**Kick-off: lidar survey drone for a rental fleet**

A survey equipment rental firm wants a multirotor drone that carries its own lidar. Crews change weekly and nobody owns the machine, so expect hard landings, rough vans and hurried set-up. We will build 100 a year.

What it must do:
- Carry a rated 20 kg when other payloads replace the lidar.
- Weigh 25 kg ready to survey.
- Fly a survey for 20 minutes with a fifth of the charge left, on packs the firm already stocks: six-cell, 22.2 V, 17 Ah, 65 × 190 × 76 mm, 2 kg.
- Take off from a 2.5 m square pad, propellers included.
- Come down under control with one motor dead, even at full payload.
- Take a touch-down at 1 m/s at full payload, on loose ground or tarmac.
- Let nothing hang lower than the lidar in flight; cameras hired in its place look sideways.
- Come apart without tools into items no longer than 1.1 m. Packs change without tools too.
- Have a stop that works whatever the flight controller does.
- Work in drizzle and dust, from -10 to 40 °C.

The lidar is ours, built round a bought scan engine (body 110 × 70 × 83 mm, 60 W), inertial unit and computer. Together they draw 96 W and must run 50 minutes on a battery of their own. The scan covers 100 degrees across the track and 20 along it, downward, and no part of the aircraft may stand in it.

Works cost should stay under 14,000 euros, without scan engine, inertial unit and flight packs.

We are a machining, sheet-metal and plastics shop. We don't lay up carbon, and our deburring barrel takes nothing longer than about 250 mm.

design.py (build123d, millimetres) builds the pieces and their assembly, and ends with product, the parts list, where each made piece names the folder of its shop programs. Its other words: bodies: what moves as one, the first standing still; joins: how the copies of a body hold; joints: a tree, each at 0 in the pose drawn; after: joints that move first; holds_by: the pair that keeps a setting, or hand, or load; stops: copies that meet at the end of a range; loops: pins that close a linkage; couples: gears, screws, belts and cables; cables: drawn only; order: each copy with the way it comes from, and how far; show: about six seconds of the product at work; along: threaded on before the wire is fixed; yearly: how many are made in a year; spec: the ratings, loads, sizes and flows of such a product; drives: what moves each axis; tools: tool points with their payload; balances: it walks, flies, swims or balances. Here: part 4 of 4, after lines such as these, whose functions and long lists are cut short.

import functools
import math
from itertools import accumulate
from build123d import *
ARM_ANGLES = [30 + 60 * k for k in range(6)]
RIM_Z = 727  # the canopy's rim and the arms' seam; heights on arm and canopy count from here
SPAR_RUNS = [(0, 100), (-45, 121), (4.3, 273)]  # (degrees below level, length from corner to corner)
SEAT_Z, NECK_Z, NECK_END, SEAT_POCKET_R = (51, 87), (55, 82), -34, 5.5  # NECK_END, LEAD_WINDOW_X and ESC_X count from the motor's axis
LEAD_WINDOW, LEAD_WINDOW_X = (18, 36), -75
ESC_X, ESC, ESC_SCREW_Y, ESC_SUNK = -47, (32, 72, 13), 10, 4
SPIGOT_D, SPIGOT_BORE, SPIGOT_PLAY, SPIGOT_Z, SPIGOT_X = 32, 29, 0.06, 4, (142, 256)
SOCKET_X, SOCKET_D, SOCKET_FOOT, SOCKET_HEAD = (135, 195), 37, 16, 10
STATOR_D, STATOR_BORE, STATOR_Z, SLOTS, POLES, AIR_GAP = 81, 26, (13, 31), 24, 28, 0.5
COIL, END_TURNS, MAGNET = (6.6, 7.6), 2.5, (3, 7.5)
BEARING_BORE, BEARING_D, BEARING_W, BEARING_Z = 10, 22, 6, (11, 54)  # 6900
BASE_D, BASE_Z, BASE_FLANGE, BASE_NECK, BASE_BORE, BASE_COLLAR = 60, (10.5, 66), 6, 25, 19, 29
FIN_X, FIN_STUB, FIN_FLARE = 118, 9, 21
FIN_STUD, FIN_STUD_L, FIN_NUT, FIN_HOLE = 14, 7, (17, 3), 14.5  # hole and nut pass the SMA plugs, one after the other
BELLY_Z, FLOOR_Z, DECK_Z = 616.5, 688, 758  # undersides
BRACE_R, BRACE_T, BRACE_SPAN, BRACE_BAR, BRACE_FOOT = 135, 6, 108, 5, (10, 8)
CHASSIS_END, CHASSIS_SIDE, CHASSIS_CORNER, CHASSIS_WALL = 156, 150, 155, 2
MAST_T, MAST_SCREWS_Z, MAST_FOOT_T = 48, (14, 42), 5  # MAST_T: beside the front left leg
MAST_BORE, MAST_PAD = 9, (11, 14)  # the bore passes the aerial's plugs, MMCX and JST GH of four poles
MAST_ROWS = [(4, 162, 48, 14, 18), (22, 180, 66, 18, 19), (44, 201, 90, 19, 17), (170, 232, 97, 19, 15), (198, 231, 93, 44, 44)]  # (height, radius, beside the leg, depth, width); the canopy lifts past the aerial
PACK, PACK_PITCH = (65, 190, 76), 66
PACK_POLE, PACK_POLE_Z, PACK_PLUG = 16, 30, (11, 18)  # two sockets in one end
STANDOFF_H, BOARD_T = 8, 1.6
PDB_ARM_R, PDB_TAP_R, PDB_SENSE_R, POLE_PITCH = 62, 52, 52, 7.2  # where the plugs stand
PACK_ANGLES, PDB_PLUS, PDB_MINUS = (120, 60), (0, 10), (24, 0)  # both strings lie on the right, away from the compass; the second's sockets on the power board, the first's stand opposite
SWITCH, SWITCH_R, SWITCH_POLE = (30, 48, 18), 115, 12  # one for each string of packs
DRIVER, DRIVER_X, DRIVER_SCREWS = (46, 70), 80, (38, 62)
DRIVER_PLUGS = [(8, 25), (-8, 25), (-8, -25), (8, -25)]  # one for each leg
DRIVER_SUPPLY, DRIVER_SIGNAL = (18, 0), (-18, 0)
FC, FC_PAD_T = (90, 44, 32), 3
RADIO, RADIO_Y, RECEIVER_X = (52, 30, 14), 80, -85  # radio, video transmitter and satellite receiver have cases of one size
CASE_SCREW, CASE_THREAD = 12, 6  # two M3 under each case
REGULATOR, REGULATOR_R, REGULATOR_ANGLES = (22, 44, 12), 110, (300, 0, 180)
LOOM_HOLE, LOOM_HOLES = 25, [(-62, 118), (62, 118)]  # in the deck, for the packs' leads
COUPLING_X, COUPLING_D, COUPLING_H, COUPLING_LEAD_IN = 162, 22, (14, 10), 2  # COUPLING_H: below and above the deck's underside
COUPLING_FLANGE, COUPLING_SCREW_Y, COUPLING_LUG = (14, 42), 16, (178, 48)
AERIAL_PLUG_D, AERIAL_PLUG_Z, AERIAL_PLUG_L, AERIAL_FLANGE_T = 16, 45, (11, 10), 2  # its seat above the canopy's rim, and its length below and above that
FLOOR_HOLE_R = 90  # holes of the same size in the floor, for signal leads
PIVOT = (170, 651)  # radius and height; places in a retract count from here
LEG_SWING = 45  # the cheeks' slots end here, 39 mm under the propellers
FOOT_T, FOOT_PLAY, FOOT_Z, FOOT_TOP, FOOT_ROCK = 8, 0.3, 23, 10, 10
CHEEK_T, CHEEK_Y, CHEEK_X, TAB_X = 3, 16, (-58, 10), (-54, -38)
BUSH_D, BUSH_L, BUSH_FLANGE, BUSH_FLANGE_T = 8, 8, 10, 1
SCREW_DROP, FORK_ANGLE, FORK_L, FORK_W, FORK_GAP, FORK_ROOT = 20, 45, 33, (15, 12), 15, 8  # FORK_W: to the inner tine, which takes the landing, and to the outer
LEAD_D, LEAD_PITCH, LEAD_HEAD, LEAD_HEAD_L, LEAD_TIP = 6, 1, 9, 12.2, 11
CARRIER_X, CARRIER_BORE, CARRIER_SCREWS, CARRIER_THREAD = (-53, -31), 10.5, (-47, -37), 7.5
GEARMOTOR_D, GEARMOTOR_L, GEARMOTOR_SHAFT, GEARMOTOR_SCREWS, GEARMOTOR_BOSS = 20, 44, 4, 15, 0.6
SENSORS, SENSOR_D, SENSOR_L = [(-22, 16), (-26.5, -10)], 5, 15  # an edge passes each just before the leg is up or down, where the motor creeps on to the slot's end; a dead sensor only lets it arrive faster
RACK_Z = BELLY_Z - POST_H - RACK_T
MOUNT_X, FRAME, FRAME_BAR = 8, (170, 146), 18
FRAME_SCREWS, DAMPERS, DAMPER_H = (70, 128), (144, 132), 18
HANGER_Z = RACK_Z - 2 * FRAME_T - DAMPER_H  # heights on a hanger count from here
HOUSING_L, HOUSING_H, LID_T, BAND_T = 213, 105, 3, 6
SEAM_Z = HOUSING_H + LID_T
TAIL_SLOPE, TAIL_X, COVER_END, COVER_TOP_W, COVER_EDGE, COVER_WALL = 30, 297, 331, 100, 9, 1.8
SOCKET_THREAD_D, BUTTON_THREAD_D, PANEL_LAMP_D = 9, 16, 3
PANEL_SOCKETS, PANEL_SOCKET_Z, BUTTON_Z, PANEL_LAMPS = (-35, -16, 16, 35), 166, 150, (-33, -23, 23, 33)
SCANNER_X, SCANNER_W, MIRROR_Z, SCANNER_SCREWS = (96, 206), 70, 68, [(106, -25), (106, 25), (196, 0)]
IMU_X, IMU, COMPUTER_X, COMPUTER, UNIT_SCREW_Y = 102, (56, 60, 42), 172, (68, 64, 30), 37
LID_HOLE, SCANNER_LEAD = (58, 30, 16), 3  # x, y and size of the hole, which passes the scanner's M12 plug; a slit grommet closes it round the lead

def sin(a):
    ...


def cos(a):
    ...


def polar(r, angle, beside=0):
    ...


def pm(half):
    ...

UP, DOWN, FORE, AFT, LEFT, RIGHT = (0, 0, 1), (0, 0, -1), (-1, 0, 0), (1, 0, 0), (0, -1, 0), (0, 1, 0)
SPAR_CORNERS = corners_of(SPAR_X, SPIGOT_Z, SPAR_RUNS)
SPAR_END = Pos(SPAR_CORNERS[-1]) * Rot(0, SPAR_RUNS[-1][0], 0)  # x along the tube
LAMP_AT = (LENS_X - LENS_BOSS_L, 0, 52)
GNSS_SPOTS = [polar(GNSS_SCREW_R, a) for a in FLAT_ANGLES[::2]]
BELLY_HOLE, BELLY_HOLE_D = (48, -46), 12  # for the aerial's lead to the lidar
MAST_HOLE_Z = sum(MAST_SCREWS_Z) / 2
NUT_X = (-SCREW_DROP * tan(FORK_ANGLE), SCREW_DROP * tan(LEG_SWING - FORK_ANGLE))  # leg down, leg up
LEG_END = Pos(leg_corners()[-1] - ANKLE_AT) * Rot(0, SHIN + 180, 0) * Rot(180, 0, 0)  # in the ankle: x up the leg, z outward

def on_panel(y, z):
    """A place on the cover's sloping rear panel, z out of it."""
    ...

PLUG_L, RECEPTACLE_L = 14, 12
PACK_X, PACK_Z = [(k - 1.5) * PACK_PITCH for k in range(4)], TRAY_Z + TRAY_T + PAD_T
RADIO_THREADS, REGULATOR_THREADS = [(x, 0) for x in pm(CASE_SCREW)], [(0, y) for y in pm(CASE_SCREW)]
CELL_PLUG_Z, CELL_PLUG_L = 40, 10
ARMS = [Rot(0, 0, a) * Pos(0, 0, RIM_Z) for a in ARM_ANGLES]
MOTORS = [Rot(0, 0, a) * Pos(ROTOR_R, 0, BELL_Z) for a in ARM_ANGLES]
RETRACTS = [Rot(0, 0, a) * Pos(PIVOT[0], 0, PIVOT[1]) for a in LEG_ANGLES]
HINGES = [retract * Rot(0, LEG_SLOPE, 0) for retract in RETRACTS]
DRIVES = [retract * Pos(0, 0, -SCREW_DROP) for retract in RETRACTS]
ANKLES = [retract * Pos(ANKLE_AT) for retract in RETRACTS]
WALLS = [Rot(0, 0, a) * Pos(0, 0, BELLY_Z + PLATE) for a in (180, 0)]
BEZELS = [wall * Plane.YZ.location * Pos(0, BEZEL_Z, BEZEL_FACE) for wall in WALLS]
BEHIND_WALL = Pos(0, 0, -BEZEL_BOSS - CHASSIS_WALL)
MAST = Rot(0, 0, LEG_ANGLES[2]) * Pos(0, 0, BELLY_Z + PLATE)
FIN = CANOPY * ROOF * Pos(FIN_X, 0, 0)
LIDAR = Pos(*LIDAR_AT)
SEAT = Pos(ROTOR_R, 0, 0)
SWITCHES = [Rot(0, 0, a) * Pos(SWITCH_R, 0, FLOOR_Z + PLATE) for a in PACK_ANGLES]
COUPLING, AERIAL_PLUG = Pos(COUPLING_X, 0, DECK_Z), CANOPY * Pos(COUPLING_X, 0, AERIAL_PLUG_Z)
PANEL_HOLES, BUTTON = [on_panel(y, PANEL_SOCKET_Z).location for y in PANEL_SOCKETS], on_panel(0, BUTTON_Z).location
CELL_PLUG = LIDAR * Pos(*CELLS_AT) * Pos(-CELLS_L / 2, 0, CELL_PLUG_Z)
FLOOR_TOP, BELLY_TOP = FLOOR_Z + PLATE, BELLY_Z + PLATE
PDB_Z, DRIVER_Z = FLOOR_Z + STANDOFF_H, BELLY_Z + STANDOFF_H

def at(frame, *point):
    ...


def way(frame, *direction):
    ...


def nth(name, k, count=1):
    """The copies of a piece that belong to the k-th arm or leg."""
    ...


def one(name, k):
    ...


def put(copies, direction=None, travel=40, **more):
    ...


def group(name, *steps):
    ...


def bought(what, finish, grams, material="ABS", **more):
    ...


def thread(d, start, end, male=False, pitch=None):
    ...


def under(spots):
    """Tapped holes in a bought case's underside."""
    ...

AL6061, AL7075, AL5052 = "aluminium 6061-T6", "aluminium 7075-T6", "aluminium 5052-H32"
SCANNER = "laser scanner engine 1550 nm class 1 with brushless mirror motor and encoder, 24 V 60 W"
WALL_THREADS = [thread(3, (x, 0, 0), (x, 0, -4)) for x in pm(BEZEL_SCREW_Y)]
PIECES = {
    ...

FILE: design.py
    "Main switch": bought("solid-state main switch 60 V, 150 A, 300 A for 10 s, latching, with precharge, two monitored off inputs, an on input and an unswitched 3 A fused output", "aluminium", 55, AL6061, threads=under(REGULATOR_THREADS)),
    "Flight controller": bought("flight controller with three inertial sensors and two barometers on its carrier, 5 V 3 W", "#d8601c plastic", 75),
    "Radio": bought("control and telemetry radio 2.4 GHz with two relay channels and two supply inputs, 5 V 2 W", "dark grey plastic", 25, threads=under(RADIO_THREADS)),
    "Video transmitter": bought("video transmitter 5.8 GHz, 5 V 3 W", "dark grey plastic", 25, threads=under(RADIO_THREADS)),
    "Satellite receiver": bought("multi-band GNSS receiver with aerial loop-through and compass input, 5 V 1 W", "dark grey plastic", 25, threads=under(RADIO_THREADS)),
    "Aerial coupling": bought("floating blind-mate receptacle, two 50 ohm contacts to 6 GHz and two sense contacts, 10,000 matings", "black plastic", 16, "PBT-GF30", threads=[thread(3, (0, y, 0), (0, y, -CASE_THREAD)) for y in pm(COUPLING_SCREW_Y)]),
    "Aerial plug": bought("blind-mate plug, two 50 ohm contacts with SMA jacks behind and a sense bridge, 10,000 matings", "black plastic", 12, "PBT-GF30"),
    "Aerial nut": bought("panel nut M14x1", "chrome", 2, "brass C360", threads=[thread(FIN_STUD, (0, 0, 0), (0, 0, -FIN_NUT[1]), pitch=1)]),
    "Blanking plug": bought("ribbed blanking plug for a 9 mm hole", "black rubber", 0.6, "rubber"),
    "Regulator": bought("fused step-down regulator, 60 V in, set to 5 or 12 V, 5 A", "aluminium", 22, AL6061, threads=under(REGULATOR_THREADS)),
    "Camera": bought("pilot's camera 5 V 1 W", "black plastic", 14, threads=WALL_THREADS),
    "Arming button": bought("latching stop and arming push button with lamp, three contacts, 5 V", "#b3262c plastic", 10, threads=WALL_THREADS),
    "Satellite aerial": bought("multi-band GNSS aerial with compass, 5 V 0.3 W", "black plastic", 110, threads=under(GNSS_SPOTS)),
    "Fin aerial": bought("fin aerial 2.4 and 5.8 GHz with two SMA leads, stud M14x1", "#33332f plastic", 25, threads=[thread(FIN_STUD, (0, 0, 0), (0, 0, -FIN_STUD_L), True, 1)]),
    "Damper": bought("wire rope isolator 24 x 18, M4", "stainless steel", 9, "stainless steel 304", threads=[thread(4, (0, 0, z), (0, 0, z + rise)) for z, rise in ((0, 6), (DAMPER_H, -6))]),
    "Rotary latch": bought("rotary draw latch clip, 600 N", "stainless steel", 18, "stainless steel 304"),
    "Scanner": bought(SCANNER, "#44474c paint", 1050, AL6061, threads=[thread(4, (x, y, HOUSING_H), (x, y, HOUSING_H - 9)) for x, y in SCANNER_SCREWS]),
    "Scan mirror": bought(SCANNER, "chrome", 110, AL6061),
    "Window": bought("three-facet scan window, coated for 1550 nm", "#c9ccc8 plastic", 45, "glass"),
    "Inertial unit": bought("GNSS-inertial unit 200 Hz, 24 V 8 W", "#3c5f8a paint", 300, AL6061),
    "Lidar computer": bought("embedded computer with heat sink and power supply, 24 V 28 W", "aluminium", 220, AL6061, threads=[thread(3, (x, x, COMPUTER[2]), (x, x, COMPUTER[2] - 6)) for x in pm(16)]),
    "Grommet": bought("slit diaphragm grommet for a 3 mm cable and a 16 mm hole in 3 mm", "black rubber", 0.8, "rubber"),
    "Gap pad": bought("thermal gap pad 48 x 60 x 2, 6 W/m K, self-adhesive", "grey rubber", 18, "silicone"),  # drawn as cut
    "Loom grommet": bought("grommet 21 mm for a 25 mm hole in 1.5 mm", "black rubber", 1.5, "rubber"),
    "Belly grommet": bought("grommet 9 mm for a 12 mm hole in 1.5 mm", "black rubber", 0.6, "rubber"),
    "Fan": bought("fan 40 x 10, 24 V 2 W", "black plastic", 16),
    "Panel socket": bought("round panel socket M9x0.5 with cap", "black plastic", 6, "brass C360", threads=[thread(SOCKET_THREAD_D, (0, 0, 0), (0, 0, -7), True, 0.5)]),
    "Socket nut": bought("panel nut M9x0.5", "chrome", 0.8, "brass C360", threads=[thread(SOCKET_THREAD_D, (0, 0, -COVER_WALL), (0, 0, -COVER_WALL - 2), pitch=0.5)]),
    "Lidar button": bought("push button M16x1, 24 V", "dark grey plastic", 8, threads=[thread(BUTTON_THREAD_D, (0, 0, 0), (0, 0, -9), True, 1)]),
    "Button nut": bought("panel nut M16x1", "chrome", 2.5, "brass C360", threads=[thread(BUTTON_THREAD_D, (0, 0, -COVER_WALL), (0, 0, -COVER_WALL - 3), pitch=1)]),
    "Panel lamp": bought("indicator lamp 3 mm, 24 V", "green plastic", 0.2),
    "Lidar cells": bought("lithium-ion battery 6S2P 21.6 V 4.6 Ah with protection, 10 A fuse and thermistor", "#2f6fb0 plastic", 580),
    "Cell plug": bought("keyed two-pole plug XT30, 15 A", "yellow plastic", 1.5, "PA6"),
}


def rotor_copies(k):
    propeller = one("Propeller CW" if k % 2 else "Propeller CCW", k // 2)
    return [*(one(n, k) for n in ("Bell", "Magnet ring", "Motor shaft", "Bearing spacer", "Shaft collar", "Collar screw", "Propeller hub")), *nth("Bearing inner ring", k, 2), *nth("Propeller screw", k, 4), propeller]


def arm_joins(k):
    # Spigot and motor seat are bonded into the spar with epoxy, and pinned. The shells carry only themselves, and are cemented edge to edge
    pairs = {
        "glue": [("Spigot", "Spar"), ("Motor seat", "Spar"), *((rib, other) for rib in ("Inner rib", "Outer rib") for other in ("Spar", "Arm top", "Arm bottom")), ("Arm top", "Arm bottom"),
                 ("Arm plug", "Spigot"), ("Gasket", "Arm top"), ("Lens", "Arm bottom"), ("Lamp", "Lens"), ("Magnet ring", "Bell"), ("Stator", "Motor base")],
        "press": [("Spigot key", "Spigot"), ("Keeper pin", "Spigot"), ("Seat pin", "Motor seat"), ("Motor shaft", "Bell")],
    }
    rings = [[c, one("Motor base", k), "press"] for c in nth("Bearing outer ring", k, 2)]
    return [[one(a, k), one(b, k), how] for how, list_ in pairs.items() for a, b in list_] + rings


def leg_joins(k):
    pairs = [("Screw bush", "Screw block", "press"), ("Leg", "Hinge block", "clamp"), ("Leg pin", "Leg", "snap"), ("Leg pin", "Hinge block", "snap"), ("Leg", "Ankle", "clamp"), ("Ankle insert", "Ankle", "press")]  # the insert is knurled and set hot
    return [[one(a, k), one(b, k), how] for a, b, how in pairs] + [[c, one("Hinge block", k), "press"] for c in nth("Pivot bush", k, 2)] + [[c, one("Foot", k), "glue"] for c in nth("Toe pad", k, 2)]


def arm_steps(k):
    arm, out, spar = ARMS[k], way(ARMS[k], *AFT), way(ARMS[k] * SPAR_END, *AFT)
    (low_outer, top_outer), (low_inner, top_inner) = nth("Bearing outer ring", k, 2), nth("Bearing inner ring", k, 2)
    return [
        group(f"bell {k + 1}", put(one("Bell", k)), put(one("Motor shaft", k), DOWN, 70), put(one("Magnet ring", k), UP, 60)),
        group(f"motor {k + 1}", put(one("Motor base", k)), put([low_outer, low_inner], DOWN), put(one("Stator", k), DOWN), put(f"@bell {k + 1}", DOWN, 70), put(one("Bearing spacer", k), UP, 55),
              put([top_outer, top_inner], UP), put(one("Shaft collar", k), UP), put(one("Collar screw", k), UP)),
        group(f"spigot {k + 1}", put(one("Spigot", k)), put(one("Spigot key", k), way(arm, *RIGHT)), put(one("Arm plug", k), way(arm, *FORE))),
        group(f"spar {k + 1}", put(one("Spar", k)), put(one("Inner rib", k), spar, 250), put(one("Outer rib", k), spar, 90), put(one("Motor seat", k), spar, 50), put(one("Seat pin", k), way(arm, *RIGHT)),
              put(f"@spigot {k + 1}", way(arm, *FORE), 70), put(one("Keeper pin", k), DOWN)),
        group(f"light {k + 1}", put(one("Lens", k)), put(one("Lamp", k), way(arm, *FORE))),
        group(f"arm {k + 1}", put(one("Arm bottom", k)), put(f"@spar {k + 1}", UP, 130), put(f"@light {k + 1}", UP, 60), put(one("Arm top", k), UP, 130), put(one("Gasket", k), UP),
              put(one("Speed controller", k), path=[[0, 0, -3], [-ESC_X * v for v in out], [0, 0, -60]]), put(nth("Controller screw", k, 2), DOWN), put(f"@motor {k + 1}", DOWN, 70), put(nth("Motor screw", k, 4), UP)),
        put(f"@arm {k + 1}", out, 90), put(one("Arm latch", k), DOWN, 20), put(nth("Latch screw", k, 2), out, 60),
    ]


def retract_steps(k):
    out, inward, left, right = (way(RETRACTS[k], *d) for d in (AFT, FORE, LEFT, RIGHT))
    cheeks, screws, bushes = nth("Cheek", k, 2), nth("Cheek screw", k, 4), nth("Pivot bush", k, 2)
    return [
        group(f"spindle {k + 1}", put([one("Gear motor", k), one("Gear motor shaft", k)]), put(one("Thrust washer", k), out), put(one("Lead screw", k), out), put(one("Grub screw", k), UP)),
        group(f"hinge {k + 1}", put(one("Hinge block", k)), put(bushes[0], right), put(bushes[1], left)),
        group(f"retract {k + 1}", put(one("Screw block", k)), put(one("Screw bush", k), inward), put(f"@spindle {k + 1}", inward, 80), put(nth("Gear motor screw", k, 2), out, 60), put(one("Crossbar", k), out, 50),
              put(cheeks[0], right), put(screws[:2], right), put(f"@hinge {k + 1}", way(RETRACTS[k], sin(FORK_ANGLE), 0, cos(FORK_ANGLE)), 70), put(cheeks[1], left), put(screws[2:], left),
              put(one("Pivot pin", k), right, 50), put(one("Pivot clip", k), inward, 8), put(nth("Limit switch", k, 2), left)),
        put(f"@retract {k + 1}", DOWN, 90), put(nth("Tie screw", k, 2), UP, 90),
    ]


def leg_steps(k):
    shin, pads = ANKLES[k] * LEG_END, nth("Toe pad", k, 2)
    out, inward = way(ANKLES[k], *AFT), way(ANKLES[k], *FORE)
    return [
        group(f"foot {k + 1}", put(one("Foot", k)), put(pads, out, 15)),
        group(f"ankle {k + 1}", put(one("Ankle", k)), put(one("Ankle insert", k), way(shin, *RIGHT)), put(f"@foot {k + 1}", DOWN), put(one("Foot bolt", k), out), put(one("Foot nut", k), inward, 10)),
        group(f"leg {k + 1}", put(one("Leg", k)), put(one("Leg pin", k), way(HINGES[k], *FORE), 40), put(f"@ankle {k + 1}", way(shin, *FORE), 50), put(one("Ankle lever", k), way(shin, *LEFT))),
        put(f"@leg {k + 1}", way(HINGES[k], *AFT), 45), put(one("Leg lever", k), way(HINGES[k], *RIGHT), 32),
    ]


def wall_steps(k):
    """A wall slides in between floor and belly plate once the avionics are plugged up."""
    def slide(direction):
        return [[20 * v for v in way(WALLS[k], *direction)], [0, 0, -90]]

    out, inward = way(WALLS[k], *AFT), way(WALLS[k], *FORE)
    return [
        group(f"wall {k + 1}", put(one("End wall", k)), put(("Camera-1", "Arming button-1")[k], inward), put(one("Bezel", k), out), put(nth("Bezel screw", k, 2), out)),
        put(f"@wall {k + 1}", path=slide(AFT)), put(one("Side wall", k), path=slide(RIGHT)),
    ]


def both_flanks(name, count, first=0, travel=25):
    """Screws that go in from the right flank, then from the left."""
    return [put([f"{name}-{first + side * count + j + 1}" for j in range(count)], direction, travel) for side, direction in enumerate((RIGHT, LEFT))]


STANDOFFS = nth("Standoff", 0, 11)
HANGERS = ["Keyed hanger-1", "Hanger-1"]
CASE_SCREWS, GROMMETS = nth("Case screw", 0, 19), nth("Loom grommet", 0, 8)
PANEL_PARTS, PANEL_NUTS = [*nth("Panel socket", 0, 4), "Lidar button-1", *nth("Panel lamp", 0, 4)], [*nth("Socket nut", 0, 4), "Button nut-1"]
ORDER = [
    put("Floor-1"), put(STANDOFFS[:3], DOWN), put(nth("Wall nut", 0, 8), UP), put(GROMMETS[:6], UP, 10), put("Power board-1", UP), put(nth("Board screw", 0, 3), UP),
    put([*nth("Regulator", 0, 3), *nth("Main switch", 0, 2)], UP), put(CASE_SCREWS[:10], DOWN),
    put(nth("Skirt", 0, 6), UP), put(nth("Skirt screw", 0, 12), DOWN), put(nth("Hub brace", 0, 6), UP, 80), put(nth("Brace screw", 0, 12), DOWN),
    *(step for k in range(6) for step in (
        group(f"socket {k + 1}", put(one("Socket", k)), put(one("Arm receptacle", k), way(ARMS[k], *FORE), 20), put(nth("Receptacle screw", k, 2), way(ARMS[k], *FORE), 20)), put(f"@socket {k + 1}", way(ARMS[k], *AFT), 80))),
    put(nth("Socket screw", 0, 12), DOWN),

    group("deck", put("Deck-1"), put(STANDOFFS[7:], DOWN), put(GROMMETS[6:], UP, 10), put("Aerial coupling-1", DOWN), put(nth("Coupling screw", 0, 2), UP)),
    put("@deck", UP), put(nth("Socket screw", 1, 12), UP), put(nth("Brace screw", 1, 12), UP),
    *(step for k in range(4) for step in retract_steps(k)),
    group("belly", put("Belly plate-1"), put(nth("Clinch nut", 0, 4), UP), put(STANDOFFS[3:7], DOWN), put("Belly grommet-1", UP, 10), put("Retract board-1", UP), put([f"Board screw-{n}" for n in range(4, 8)], UP),
          put("Controller pad-1", UP), put("Flight controller-1", UP), put(["Radio-1", "Video transmitter-1", "Satellite receiver-1"], UP), put(CASE_SCREWS[10:16], DOWN)),
    put("@belly", DOWN, 80), put(nth("Tie screw", 1, 8), DOWN),
    *(step for k in range(2) for step in wall_steps(k)), put(nth("Wall bolt", 0, 8), DOWN, 90),
    group("mast", put("Mast-1"), put("Satellite aerial-1", UP), put(CASE_SCREWS[16:], DOWN, 20)), put("@mast", way(MAST, *AFT)), put(nth("Mast screw", 0, 2), way(MAST, *AFT)), put("Blanking plug-1", way(MAST, *FORE), 15),
    group("mount", put("Mount frame-1"), put(nth("Damper", 0, 4), DOWN), put(nth("Upper damper screw", 0, 4), UP), put("Rack-1", UP), put(nth("Frame screw", 0, 4), DOWN), put(nth("Frame nut", 0, 4), UP),
          put("Mount frame-2", DOWN), put(HANGERS, DOWN), put(nth("Lower damper screw", 0, 4), DOWN), put(nth("Post", 0, 4), UP)),
    put("@mount", DOWN), put(nth("Post screw", 0, 4), DOWN),
    *(step for k in range(4) for step in leg_steps(k)),
    *(step for k in range(6) for step in arm_steps(k)),
    put("Tray-1", UP), put(nth("Tray screw", 0, 4), UP), put("Pack pad-1", UP), put(nth("Flight pack", 0, 4), UP), put(nth("Strap", 0, 4), in_place="tied"),
    put(nth("Pack plug", 0, 8), RIGHT, 15),
    group("aerial plug", put("Plug holder-1"), put("Aerial plug-1", DOWN), put(nth("Holder screw", 0, 2), DOWN)),
    group("canopy", put("Canopy-1"), put("Roof panel-1", UP), put("Fin aerial-1", way(FIN, *UP)), put("Aerial nut-1", way(FIN, *DOWN)), put(nth("Canopy catch", 0, 4), DOWN, 50), put("@aerial plug", DOWN, 70)), put("@canopy", UP, 150),
    group("window", put("Window frame-1"), put("Window-1", DOWN, 70)),
    group("scanner", put("Lidar lid-1"), put("Grommet-1", UP, 10), put(["Scanner-1", "Scan mirror-1"], DOWN), put(nth("Scanner screw", 0, 3), UP), put(["Inertial unit-1", "Lidar computer-1"], UP), put(nth("Unit screw", 0, 4), UP, 50), put("Fan-1", UP), put(nth("Fan screw", 0, 2), UP)),
    group("cover", put("Lidar cover-1"), put(PANEL_PARTS, way(BUTTON, *UP)), put(PANEL_NUTS, way(BUTTON, *DOWN), 15)),
    group("battery", put("Battery case-1"), put("Lidar cells-1", FORE, 80), put("Cell plug-1", FORE, 10)),
    group("lidar", put("Lidar housing-1"), put("@window", DOWN, 70), put("Lid seal-1", UP), put("Gap pad-1", UP, 100), put("@scanner", UP, 100), put(nth("Rail", 0, 2), UP), put(nth("Rail bolt", 0, 4), UP), put("Band-1", AFT), put("Lidar tail-1", AFT), *both_flanks("Tail screw", 2),
          put("@cover", UP, 180), put("Lidar cap-1", UP, 80), *both_flanks("Edge screw", 2), put("Cover screw-1", DOWN), put("@battery", AFT, 100), *both_flanks("Latch plate", 1), *both_flanks("Rail screw", 1)),
    put("@lidar", DOWN, 60),
    *(put(one("Rotary latch", k), path=[[0, 0, 4], [0, 30 * side, 0]]) for k, side in enumerate((1, -1))), *both_flanks("Rail screw", 2, 2),
    *(step for k in range(6) for step in (put(rotor_copies(k)[-1], DOWN), put(one("Propeller hub", k), DOWN), put(nth("Propeller screw", k, 4), DOWN))),
]


def cable(d, colour, *points):
    """A lead through (frame, point, direction) places."""
    return {"d": d, "finish": f"{colour} rubber", "through": [["frame", at(frame, *point), way(frame, *direction)] for frame, point, direction in points]}


WORLD, POLES_OF = Location(), (("red", 1), ("black", -1))
PDB_TOP, DRIVER_TOP, FC_TOP, RADIO_TOP = PDB_Z + BOARD_T, DRIVER_Z + BOARD_T, BELLY_TOP + FC_PAD_T + FC[2] - 16, BELLY_TOP + RADIO[2] - 3
HEAVY, POWER, PHASE, PAIR, THIN = 6.3, 4.4, 3, 2.5, 1.6  # 8, 12 and 16 AWG; two or three cores; fine cores and coax


def pack_leads(k):
    """Two packs in series: a link between their near plugs, and the far ones down through the deck to the main switch, and side by side on to the board."""
    sign, board = (-1, 1)[k], Rot(0, 0, PACK_ANGLES[k])
    (x, y), middle, near, far = LOOM_HOLES[k], sign * PACK_PITCH, PACK_PITCH / 2 - PACK_POLE, PACK_PITCH / 2 + PACK_POLE
    end, z, top = PACK[1] / 2 + PACK_PLUG[1], PACK_Z + PACK_POLE_Z, SWITCH[2]

    def through_plug(x, direction):
        return [(WORLD, (x, y, z), direction) for y in (PACK[1] / 2 + 0.5, end)][::direction[1]]

    bow = [(WORLD, (middle + x, end + y, z + rise), direction) for x, y, rise, direction in ((-20, 20, 3, RIGHT), (0, 40, 6, AFT), (20, 20, 3, LEFT))]
    leads = [cable(HEAVY, "red", *through_plug(middle - near, RIGHT), *bow, *through_plug(middle + near, LEFT))]
    for (colour, pole), socket in zip(POLES_OF, (PDB_PLUS, PDB_MINUS)):
        beside = SWITCH_POLE * pole
        leads.append(cable(HEAVY, colour, *through_plug(middle - far * pole, RIGHT), (WORLD, (middle - (far - 22) * pole, end + 20, z - 6), (pole, 0, -0.5)), (WORLD, (x - 4.5 * pole, y, DECK_Z), DOWN), (SWITCHES[k], (4, beside / 2, top), DOWN)))
        leads.append(cable(HEAVY, colour, (SWITCHES[k], (-9, beside, top), UP), (board, (66, beside / 2, DECK_Z - 14 + 5 * pole), FORE), (WORLD, (sign * socket[0], sign * socket[1], PDB_TOP), DOWN)))
    return leads


def through_floor(angle, beside):
    return Rot(0, 0, angle), (FLOOR_HOLE_R, beside, FLOOR_Z), UP


def arm_leads(k):
    hub, arm, seat, z = Rot(0, 0, ARM_ANGLES[k]), ARMS[k], ARMS[k] * SEAT, RIM_Z + SPIGOT_Z
    back, plug, esc_front, esc_z = SOCKET_X[0] - RECEPTACLE_L, SPIGOT_X[0] + PLUG_L, ESC_X + ESC[0] / 2, NECK_Z[0] - ESC[2] / 2

    def along_arm(d, colour, side, lift):
        """Through the spar, past its pins; then a bow round the speed controller, so that this is plugged up outside the pod."""
        y, low = 7 * side, esc_z + lift / 2 - 2
        run = [(arm, (plug, y, SPIGOT_Z + lift), AFT)]
        for corner, (angle, length), ends in zip(SPAR_CORNERS, SPAR_RUNS, ((66,), (33, -36), (36, -12))):
            run += [(arm * Pos(corner) * Rot(0, angle, 0), (x % length, y, lift), AFT) for x in ends]
        bow = [((LEAD_WINDOW_X + lift / 4, y - 1.5 * side, NECK_Z[0] + 2), (0.4, 0.7 * side, -1)), ((LEAD_WINDOW_X + 7, 29 * side, low - 1), (0.2, side, 0)), ((ESC_X - 3, (ESC[1] / 2 + 14) * side, low), AFT), ((ESC_X + 11, ESC[1] / 2 * side, low), (0, -side, 0))]
        return cable(d, colour, *run, *((seat, point, direction) for point, direction in bow))

    x, y = polar(1, ARM_ANGLES[k])
    port = (math.copysign(34 if abs(x) > 0.1 else 26, x + y / 9), math.copysign(16, y), FC_TOP)
    return [
        *(cable(POWER, colour, (hub, (PDB_ARM_R, POLE_PITCH / 2 * pole, PDB_TOP), UP), (hub, (PDB_ARM_R + 34, 6 * pole, z + 4), AFT), (hub, (back, 6 * pole, z + 4), AFT)) for colour, pole in POLES_OF),
        cable(PAIR, "white", (WORLD, port, UP), (hub, (62, 0, FLOOR_Z - 26), AFT), through_floor(ARM_ANGLES[k], 0), (hub, (back, 0, z - 6), AFT)),
        *(along_arm(POWER, colour, pole, 6) for colour, pole in POLES_OF), along_arm(PAIR, "white", 1, -5),
        # Phase leads go round the motor's neck, so that it can be lowered out of the pod and unplugged.
        *(cable(PHASE, "black", (seat, (esc_front, -24 - y, esc_z), AFT), (MOTORS[k], (0, -32 - y, 47), AFT), (MOTORS[k], (*polar(STATOR_D / 2 - 6, -30 - 3 * y), STATOR_Z[1] + END_TURNS), DOWN)) for y in (-5, 0, 5)),
        cable(THIN, "white", (seat, (esc_front, 28, esc_z), AFT), (seat, (0, 34, LAMP_AT[2]), AFT), (arm, (LAMP_AT[0] - 24, 8, LAMP_AT[2]), (1, -0.8, 0)), (arm, (LAMP_AT[0] - 5, 0, LAMP_AT[2]), AFT)),
    ]


def retract_leads(k):
    x, y = DRIVER_PLUGS[k]
    frame, high, out = RETRACTS[k], FLOOR_Z - 12 - 2 * k - PIVOT[1], -CHEEK_Y + 0.4 - SENSOR_L

    def to_board(radius, beside, lift, pin):
        """Up under the floor, across to the board, and down on its plug."""
        start, end = Vector(at(frame, radius - PIVOT[0], beside, high + lift)), Vector(DRIVER_X + x + pin, y, DRIVER_TOP)
        flat = Vector(end.X - start.X, end.Y - start.Y)
        return (WORLD, tuple(start + flat / 2), tuple(flat)), (WORLD, tuple(end), DOWN)

    back = CARRIER_X[0] - GEARMOTOR_L
    motor = cable(THIN, "red", (frame, (back, 0, -SCREW_DROP), FORE), (frame, (back - 11, 0, -SCREW_DROP + 14), UP), *to_board(62, 0, -6, -3))
    return [motor, *(cable(THIN, "black", (frame, (sx, out, sz), LEFT), (frame, (sx - 12, out - 9, sz + 3), FORE), (frame, (-68, out + 2, high - 8 + 3 * n), FORE), *to_board(88, out, 2 * n, 3 * n)) for n, (sx, sz) in enumerate(SENSORS))]


def to_switch(k, hand):
    """The last of a lead's way to the side of a main switch."""
    return SWITCHES[k], (0, hand * SWITCH[1] / 2, 8), (0, -hand, 0)


def regulator_leads(k, hand, end, switch=None):
    """In from the power board, or from a main switch's unswitched output; out through the floor on the other hand."""
    side, hole, top = Rot(0, 0, REGULATOR_ANGLES[k]), Rot(0, 0, REGULATOR_ANGLES[k] + 30 * hand), FLOOR_TOP + REGULATOR[2] - 3
    if switch is None:
        supply = cable(PAIR, "red", (side, (PDB_TAP_R, 0, PDB_TOP), UP), (side, (82, -9 * hand, PDB_TOP + 20), AFT), (side, (REGULATOR_R, -17 * hand, top), DOWN))
    else:
        supply = cable(PAIR, "red", (side, (REGULATOR_R, -17 * hand, top), UP), (side, (REGULATOR_R - 6, -32 * hand, top + 13), (-0.4, -hand, 0)), to_switch(switch, hand))
    return [supply, cable(PAIR, "red", (side, (REGULATOR_R, 17 * hand, top), UP), (side, (REGULATOR_R - 13, 28 * hand, top + 16), (-1, 0.8 * hand, 0)), (hole, (FLOOR_HOLE_R, -8 * hand, FLOOR_Z), DOWN), (WORLD, end, DOWN))]


def from_coupling(colour, beside, floor_hole, place, *end):
    """From under the aerial's coupling, over the brace and down through the floor."""
    below = DECK_Z - COUPLING_H[0]
    return cable(THIN, colour, (WORLD, (COUPLING_X, beside, below), DOWN), (WORLD, (BRACE_R, 1.5 * beside, below - 5), FORE), (Rot(0, 0, floor_hole), (FLOOR_HOLE_R + 7, place, FLOOR_Z), DOWN), *end)


def fin_lead(beside):
    """It stays with the canopy: down inside its tail to the plug."""
    return cable(THIN, "black", (FIN, (0, beside / 2, -FIN_STUD_L), DOWN), (WORLD, (FIN_X + 26, beside, PACK_Z + PACK[2] + 16), (1, 0, -0.7)), (AERIAL_PLUG, (0, beside, AERIAL_PLUG_L[1]), DOWN))


def stop_leads(k):
    """Each main switch has a pair of its own from the stop button, and another from its channel of the radio."""
    hand, switch = (-1, 1)[k], SWITCHES[k]

    def to_input(x):
        return (WORLD, (6 * hand, FLOOR_HOLE_R + x / 2, FLOOR_Z), UP), (switch, (x, hand * SWITCH[1] / 2, 13), (0, -hand, 0))

    return [
        cable(THIN, "yellow", (BEZELS[1] * BEHIND_WALL, (5, 3 * hand, -14), DOWN), (WORLD, (70, 22 + 3 * hand, 661), (-1, 0.6, 0)), (WORLD, (22 + 4 * hand, 78, 668), (-1, 0.9, 0.3)), *to_input(8)),
        cable(THIN, "yellow", (WORLD, (20 * hand, RADIO_Y + 6, RADIO_TOP), UP), *to_input(-8)),
    ]


def panel_lead(y, z, deep, height):
    return cable(THIN, "black", (LIDAR * on_panel(y, z).location, (0, 0, -deep), DOWN), (LIDAR, (COMPUTER_X + COMPUTER[0] / 2, 0.8 * y, SEAM_Z + height), FORE))


PANEL_PLUG = LIDAR * on_panel(PANEL_SOCKETS[0], PANEL_SOCKET_Z).location
COMPUTER_FRONT = COMPUTER_X - COMPUTER[0] / 2
# Rails
#   44.4 V, 70 A in hover, 140 A at the greatest weight, 330 A for seconds: two strings of two 6S packs (150 A fuses and plugs, 8 AWG) -> a main switch each (150 A, so that either string can hover alone)
#     -> power board (300 A sockets in; a 60 A fuse and a 60 A plug for each arm) -> receptacle and plug of each arm (12 AWG) -> speed controller (60 A) -> stator (55 A peak)
#   5 V, 2 x 5 A, live while the packs are plugged in: each main switch's fused output -> regulators 2 and 3 -> flight controller -> radio, video transmitter and camera, satellite receiver, button's lamp;
#     the radio has a second feed straight from regulator 3. On the ground, radio and video transmitter stay silent unless the coupling's sense contacts say that the canopy, with its aerial, is on.
#   12 V, 5 A, behind the main switches: power board -> regulator 1 -> retract board -> four gear motors (0.8 A, held to 1.2 A by 3.6 A bridges) and eight limit switches
#   21.6 V, 4.5 A: lidar cells -> lidar computer -> scanner and its mirror, inertial unit, fan, panel
# Stop: the main switches latch. Each opens only when its own contact of the stop button or its own channel of the radio closes, whatever the flight controller does; then rotors and legs lose their supply.
#   A broken lead, a dead radio or a lost link leaves both as they are, and a shorted lead opens only one. A resistor ends each pair, and a switch that doesn't find it won't close.
#   The switches start off, and close only on the pilot's command by radio with the button released, so nobody stands among live rotors.
# Every lead ends in a keyed, latching plug that passes the holes on its way; only those of the arms, the canopy and the batteries are drawn
# Signals: flight controller -> each speed controller (which feeds its lamp and reports its current) and the retract board; the power board reports its voltage, the button its state, the coupling the canopy;
#   satellite aerial with compass -> satellite receiver -> flight controller, and by its loop-through -> lidar; camera -> video transmitter; fin aerial -> plug -> coupling -> radio and video transmitter
CABLES = [
    *(lead for k in range(2) for lead in pack_leads(k)),
    *(lead for k in range(6) for lead in arm_leads(k)),
    *(lead for k in range(4) for lead in retract_leads(k)),
    *regulator_leads(0, 1, (DRIVER_X + DRIVER_SUPPLY[0], 0, DRIVER_TOP)), *regulator_leads(1, -1, (41, -9, FC_TOP), 1), *regulator_leads(2, 1, (-40, -8, FC_TOP), 0),
    cable(THIN, "red", (WORLD, (-REGULATOR_R + REGULATOR[0] / 2, 10, FLOOR_TOP + 6), AFT), (WORLD, (-88, 26, FLOOR_TOP + 12), (0.4, 1, 0)), (Rot(0, 0, 150), (FLOOR_HOLE_R, 7, FLOOR_Z), DOWN), (WORLD, (-44, 66, 664), (1, 0.6, -0.5)), (WORLD, (-20, RADIO_Y - 6, RADIO_TOP), DOWN)),
    cable(THIN, "white", (WORLD, (PDB_SENSE_R, 0, PDB_TOP), UP), (WORLD, (74, 16, PDB_TOP + 14), (0.6, 1, 0)), (Rot(0, 0, 30), (FLOOR_HOLE_R, -7, FLOOR_Z), DOWN), (WORLD, (58, 10, FLOOR_Z - 32), (-1, -0.5, -0.3)), (WORLD, (32, 4, FC_TOP), DOWN)),
    cable(THIN, "white", (WORLD, (40, 0, FC_TOP), UP), (WORLD, (51, 0, FC_TOP + 10), AFT), (WORLD, (DRIVER_X + DRIVER_SIGNAL[0], 0, DRIVER_TOP), DOWN)),
    *(cable(THIN, "white", (WORLD, (0, way_ * FC[1] / 2, FC_TOP - 10), (0, way_, 0)), (WORLD, (0, way_ * (RADIO_Y - RADIO[1] / 2), BELLY_TOP + 6), (0, way_, 0))) for way_ in (1, -1)),
    cable(THIN, "white", (WORLD, (RECEIVER_X + RADIO[1] / 2, 0, BELLY_TOP + 7), AFT), (WORLD, (-FC[0] / 2, 0, BELLY_TOP + 7), AFT)),
    cable(THIN, "black", (BEZELS[0] * BEHIND_WALL, (0, 0, -18), DOWN), (WORLD, (-60, -26, 654), (1, -1, -0.1)), (WORLD, (-20, -RADIO_Y, RADIO_TOP), DOWN)),
    cable(THIN, "red", (BEZELS[0] * BEHIND_WALL, (0, 4, -18), DOWN), (WORLD, (-52, 0, 672), AFT), (WORLD, (-30, 0, FC_TOP), DOWN)),
    cable(THIN, "black", (BEZELS[1] * BEHIND_WALL, (0, 0, -14), DOWN), (WORLD, (60, -4, 656), FORE), (WORLD, (34, -4, FC_TOP), DOWN)),
    *stop_leads(0), *stop_leads(1),
    *(fin_lead(beside) for beside in pm(4)),
    from_coupling("black", 5, 30, 0, (WORLD, (52, 66, 664), (-1, 0.3, -0.4)), (WORLD, (20, RADIO_Y - 6, RADIO_TOP), DOWN)),
    from_coupling("black", -5, 330, -2, (WORLD, (52, -66, 664), (-1, -0.3, -0.4)), (WORLD, (20, -RADIO_Y + 6, RADIO_TOP), DOWN)),
    from_coupling("white", 0, 330, 2, (WORLD, (52, -16, 662), (-1, 0.4, -0.2)), (WORLD, (26, -8, FC_TOP), DOWN)),
    cable(PAIR, "black", (MAST, (*MAST_ROWS[-1][1:3], MAST_ROWS[-1][0]), DOWN), (MAST, (*MAST_ROWS[3][1:3], MAST_ROWS[3][0]), DOWN), (MAST, (MAST_ROWS[2][1] + 3, MAST_ROWS[2][2], MAST_ROWS[2][0] + 12), (-0.3, 0, -1)),
          (MAST, (*MAST_ROWS[1][1:3], MAST_HOLE_Z - 1), (-1, -0.8, -0.3)), (MAST, (CHASSIS_CORNER + 4, MAST_T + 3, MAST_HOLE_Z), (-1, -0.7, 0)), (MAST, (CHASSIS_CORNER - MAST_PAD[0], MAST_T, MAST_HOLE_Z), FORE),
          (WORLD, (-46, -76, 656), (-0.2, 1, 0)), (WORLD, (RECEIVER_X - 6, -20, RADIO_TOP), DOWN)),
    cable(THIN, "black", (WORLD, (RECEIVER_X + 6, -20, RADIO_TOP), UP), (WORLD, (-10, -44, 646), AFT), (WORLD, (*BELLY_HOLE, BELLY_Z), DOWN), (WORLD, (72, -40, HANGER_Z - 18), AFT), (PANEL_PLUG, (0, 10, 26), LEFT), (PANEL_PLUG, (0, 0, 9), DOWN)),
    *(cable(PAIR, colour, *((CELL_PLUG, (x, 2.5 * pole, 0), FORE) for x in (-0.5, -CELL_PLUG_L)), (LIDAR, (222, 3 * pole, 52), DOWN), (LIDAR, (222, 15 * pole, 30), (0, pole, 0)), (LIDAR, (226, 27 * pole, 52), UP), (LIDAR, (228, 16 * pole, 95), UP),
            (LIDAR, (COMPUTER_X + COMPUTER[0] / 2, 8 * pole, SEAM_Z + 8), FORE)) for colour, pole in POLES_OF),  # slack to draw the battery out and unplug it
    cable(SCANNER_LEAD, "black", (LIDAR, (COMPUTER_FRONT + 14, COMPUTER[1] / 2, SEAM_Z + 12), (-0.6, 1, 0)), *((LIDAR, (x, UNIT_SCREW_Y, SEAM_Z + 18), FORE) for x in (124, 78)), *((LIDAR, (*LID_HOLE[:2], z), DOWN) for z in (SEAM_Z + 2, HOUSING_H - 2)),
          (LIDAR, (86, 41, 86), AFT), (LIDAR, (108, 42, 84), AFT), (LIDAR, (122, SCANNER_W / 2, 82), (0.6, -1, 0))),
    cable(PAIR, "black", (LIDAR, (IMU_X + IMU[0] / 2, 0, SEAM_Z + 10), AFT), (LIDAR, (COMPUTER_FRONT, 0, SEAM_Z + 10), AFT)),
    cable(THIN, "red", (LIDAR, (COMPUTER_X - 20, 17, SEAM_Z + COMPUTER[2] + 8), FORE), (LIDAR, (COMPUTER_FRONT + 6, 17, SEAM_Z + COMPUTER[2]), DOWN)),
    *(panel_lead(y, PANEL_SOCKET_Z, 10, 26) for y in PANEL_SOCKETS), panel_lead(0, BUTTON_Z, 12, 16), *(panel_lead(y, BUTTON_Z, 7, 14) for y in PANEL_LAMPS),
]


def spin(turns, legs):
    return {**{f"rotor {k + 1}": 360 * turns * (-1) ** k for k in range(6)}, **{f"leg {k + 1}": legs for k in range(4)}, "mirror": 540 * turns}


product = {
    "name": "Lidar survey hexacopter",
    "yearly": 100,
    "pieces": PIECES,
    "bodies": {
        "frame": ["Floor-1"],
        **{f"rotor {k + 1}": rotor_copies(k) for k in range(6)},
        **{f"leg {k + 1}": [*(one(n, k) for n in ("Hinge block", "Leg", "Leg pin", "Leg lever", "Ankle", "Ankle lever", "Ankle insert", "Foot bolt", "Foot nut")), *nth("Pivot bush", k, 2)] for k in range(4)},
        **{f"foot {k + 1}": [one("Foot", k), *nth("Toe pad", k, 2)] for k in range(4)},
        **{f"nut {k + 1}": [one("Crossbar", k)] for k in range(4)},
        **{f"screw {k + 1}": [one(n, k) for n in ("Lead screw", "Grub screw", "Gear motor shaft")] for k in range(4)},
        "mirror": ["Scan mirror-1"],
    },
    "joins": [
        *(join for k in range(6) for join in arm_joins(k)),
        *(join for k in range(4) for join in leg_joins(k)),
        *([c, plate, "press"] for c, plate in zip(STANDOFFS, ["Floor-1"] * 3 + ["Belly plate-1"] * 4 + ["Deck-1"] * 4)),  # self-clinching, in the hardened grade for 7075
        *([c, "Belly plate-1", "press"] for c in nth("Clinch nut", 0, 4)),
        *([c, "Floor-1", "press"] for c in nth("Wall nut", 0, 8)),
        *([c, one("Flight pack", k), "press"] for k in range(4) for c in nth("Pack plug", k, 2)), ["Cell plug-1", "Lidar cells-1", "press"],  # held by their sprung contacts
        *([c, "Canopy-1", "glue"] for c in (*nth("Canopy catch", 0, 4), "Roof panel-1", "Plug holder-1")), ["Blanking plug-1", "Side wall-2", "press"],
        *([one("Canopy catch", k), f"Skirt-{n}", "snap"] for k, n in enumerate((2, 3, 5, 6))), ["Battery case-1", "Lidar cover-1", "snap"],
        *([one("Strap", k), c, "tie"] for k in range(4) for c in (one("Flight pack", k), "Tray-1")),  # drawn tight and closed by hook and loop
        *([one("Rotary latch", k), HANGERS[k], "clamp"] for k in range(2)),  # the latch's hook draws the hanger's bar down on the latch plate
        *([c, "Lidar cover-1", "glue"] for c in nth("Panel lamp", 0, 4)),
        *([a + "-1", b + "-1", "glue"] for a, b in (("Controller pad", "Belly plate"), ("Flight controller", "Controller pad"), ("Pack pad", "Tray"), ("Window", "Window frame"), ("Window frame", "Lidar housing"), ("Lid seal", "Lidar housing"), ("Gap pad", "Lidar housing"), ("Lidar cells", "Battery case"))),
    ],
    "joints": [
        *({"name": f"rotor {k + 1}", "type": "hinge", "on": "frame", "moves": f"rotor {k + 1}", "at": at(MOTORS[k], 0, 0, BEARING_Z[0]), "axis": UP} for k in range(6)),
        *(joint for k in range(4) for joint in (
            {"name": f"leg {k + 1}", "type": "hinge", "on": "frame", "moves": f"leg {k + 1}", "at": at(RETRACTS[k], 0, 0, 0), "axis": way(RETRACTS[k], *LEFT), "range": [0, LEG_SWING]},
            {"name": f"nut {k + 1}", "type": "slide", "on": "frame", "moves": f"nut {k + 1}", "at": at(DRIVES[k], NUT_X[0], 0, 0), "axis": way(DRIVES[k], *AFT), "range": [0, round(NUT_X[1] - NUT_X[0], 2)]},
            {"name": f"screw {k + 1}", "type": "hinge", "on": "frame", "moves": f"screw {k + 1}", "at": at(DRIVES[k], CARRIER_X[1] - BUSH_L / 2, 0, 0), "axis": way(DRIVES[k], *FORE)},
            {"name": f"foot {k + 1}", "type": "hinge", "on": f"leg {k + 1}", "moves": f"foot {k + 1}", "at": at(ANKLES[k], 0, 0, 0), "axis": way(ANKLES[k], *AFT), "range": [-FOOT_ROCK, FOOT_ROCK], "holds_by": "load", "after": {f"leg {k + 1}": LEG_SWING}})),
        {"name": "mirror", "type": "hinge", "on": "frame", "moves": "mirror", "at": at(LIDAR, SCANNER_X[0], 0, MIRROR_Z), "axis": AFT},
    ],
    "stops": [{"joint": f"foot {k + 1}", "at": end, "between": [one("Foot", k), one("Ankle", k)]} for k in range(4) for end in pm(FOOT_ROCK)],
    "loops": [{"between": [f"leg {k + 1}", f"nut {k + 1}"], "type": "slot", "at": at(DRIVES[k], NUT_X[0], 0, 0), "axis": way(DRIVES[k], *LEFT), "along": way(DRIVES[k], sin(FORK_ANGLE), 0, cos(FORK_ANGLE))} for k in range(4)],
    "couples": [{"follows": f"screw {k + 1}", "drive": f"nut {k + 1}", "ratio": 360 / LEAD_PITCH, "between": [one("Lead screw", k), one("Crossbar", k)]} for k in range(4)],
    "drives": [
        *({"joint": f"rotor {k + 1}", "by": [one("Stator", k), one("Magnet ring", k)], "rated": 3.7, "peak": 5, "speed": 4100 * 6} for k in range(6)),
        *({"joint": f"leg {k + 1}", "by": [one("Gear motor", k), one("Gear motor shaft", k)], "rated": 4, "peak": 6, "speed": 10} for k in range(4)),  # 230 N from the M6 screw on the fork's shortest lever, less the slots' friction
        {"joint": "mirror", "by": ["Scanner-1", "Scan mirror-1"], "rated": 0.02, "peak": 0.06, "speed": 6000 * 6},
    ],
    "tools": [{"on": "Rack-1", "at": [MOUNT_X, 0, RACK_Z], "payload_kg": 20}],
    "balances": True,
    "cables": CABLES,
    "order": ORDER,
    "show": [{"move": spin(turns, legs), "seconds": seconds, "steady": True} for turns, legs, seconds in ((2, 0, 1), (7, LEG_SWING, 2), (10, LEG_SWING, 1), (15, 0, 2))],
    "spec": {
        "grams": 25000,
        "volts": 44.4,
        "watts": 3100,  # in hover
        "loads": [  # full thrust, a landing at three times the greatest weight, the rated payload
            {"on": "Motor base-1", "newtons": 124, "way": UP, "at": at(MOTORS[0], 0, 0, BASE_Z[1])},
            {"on": "Ankle-1", "newtons": 325, "way": UP, "at": at(ANKLES[0], 0, 0, 0)},
            {"on": "Rack-1", "newtons": 200, "way": DOWN},
        ],
    },
}
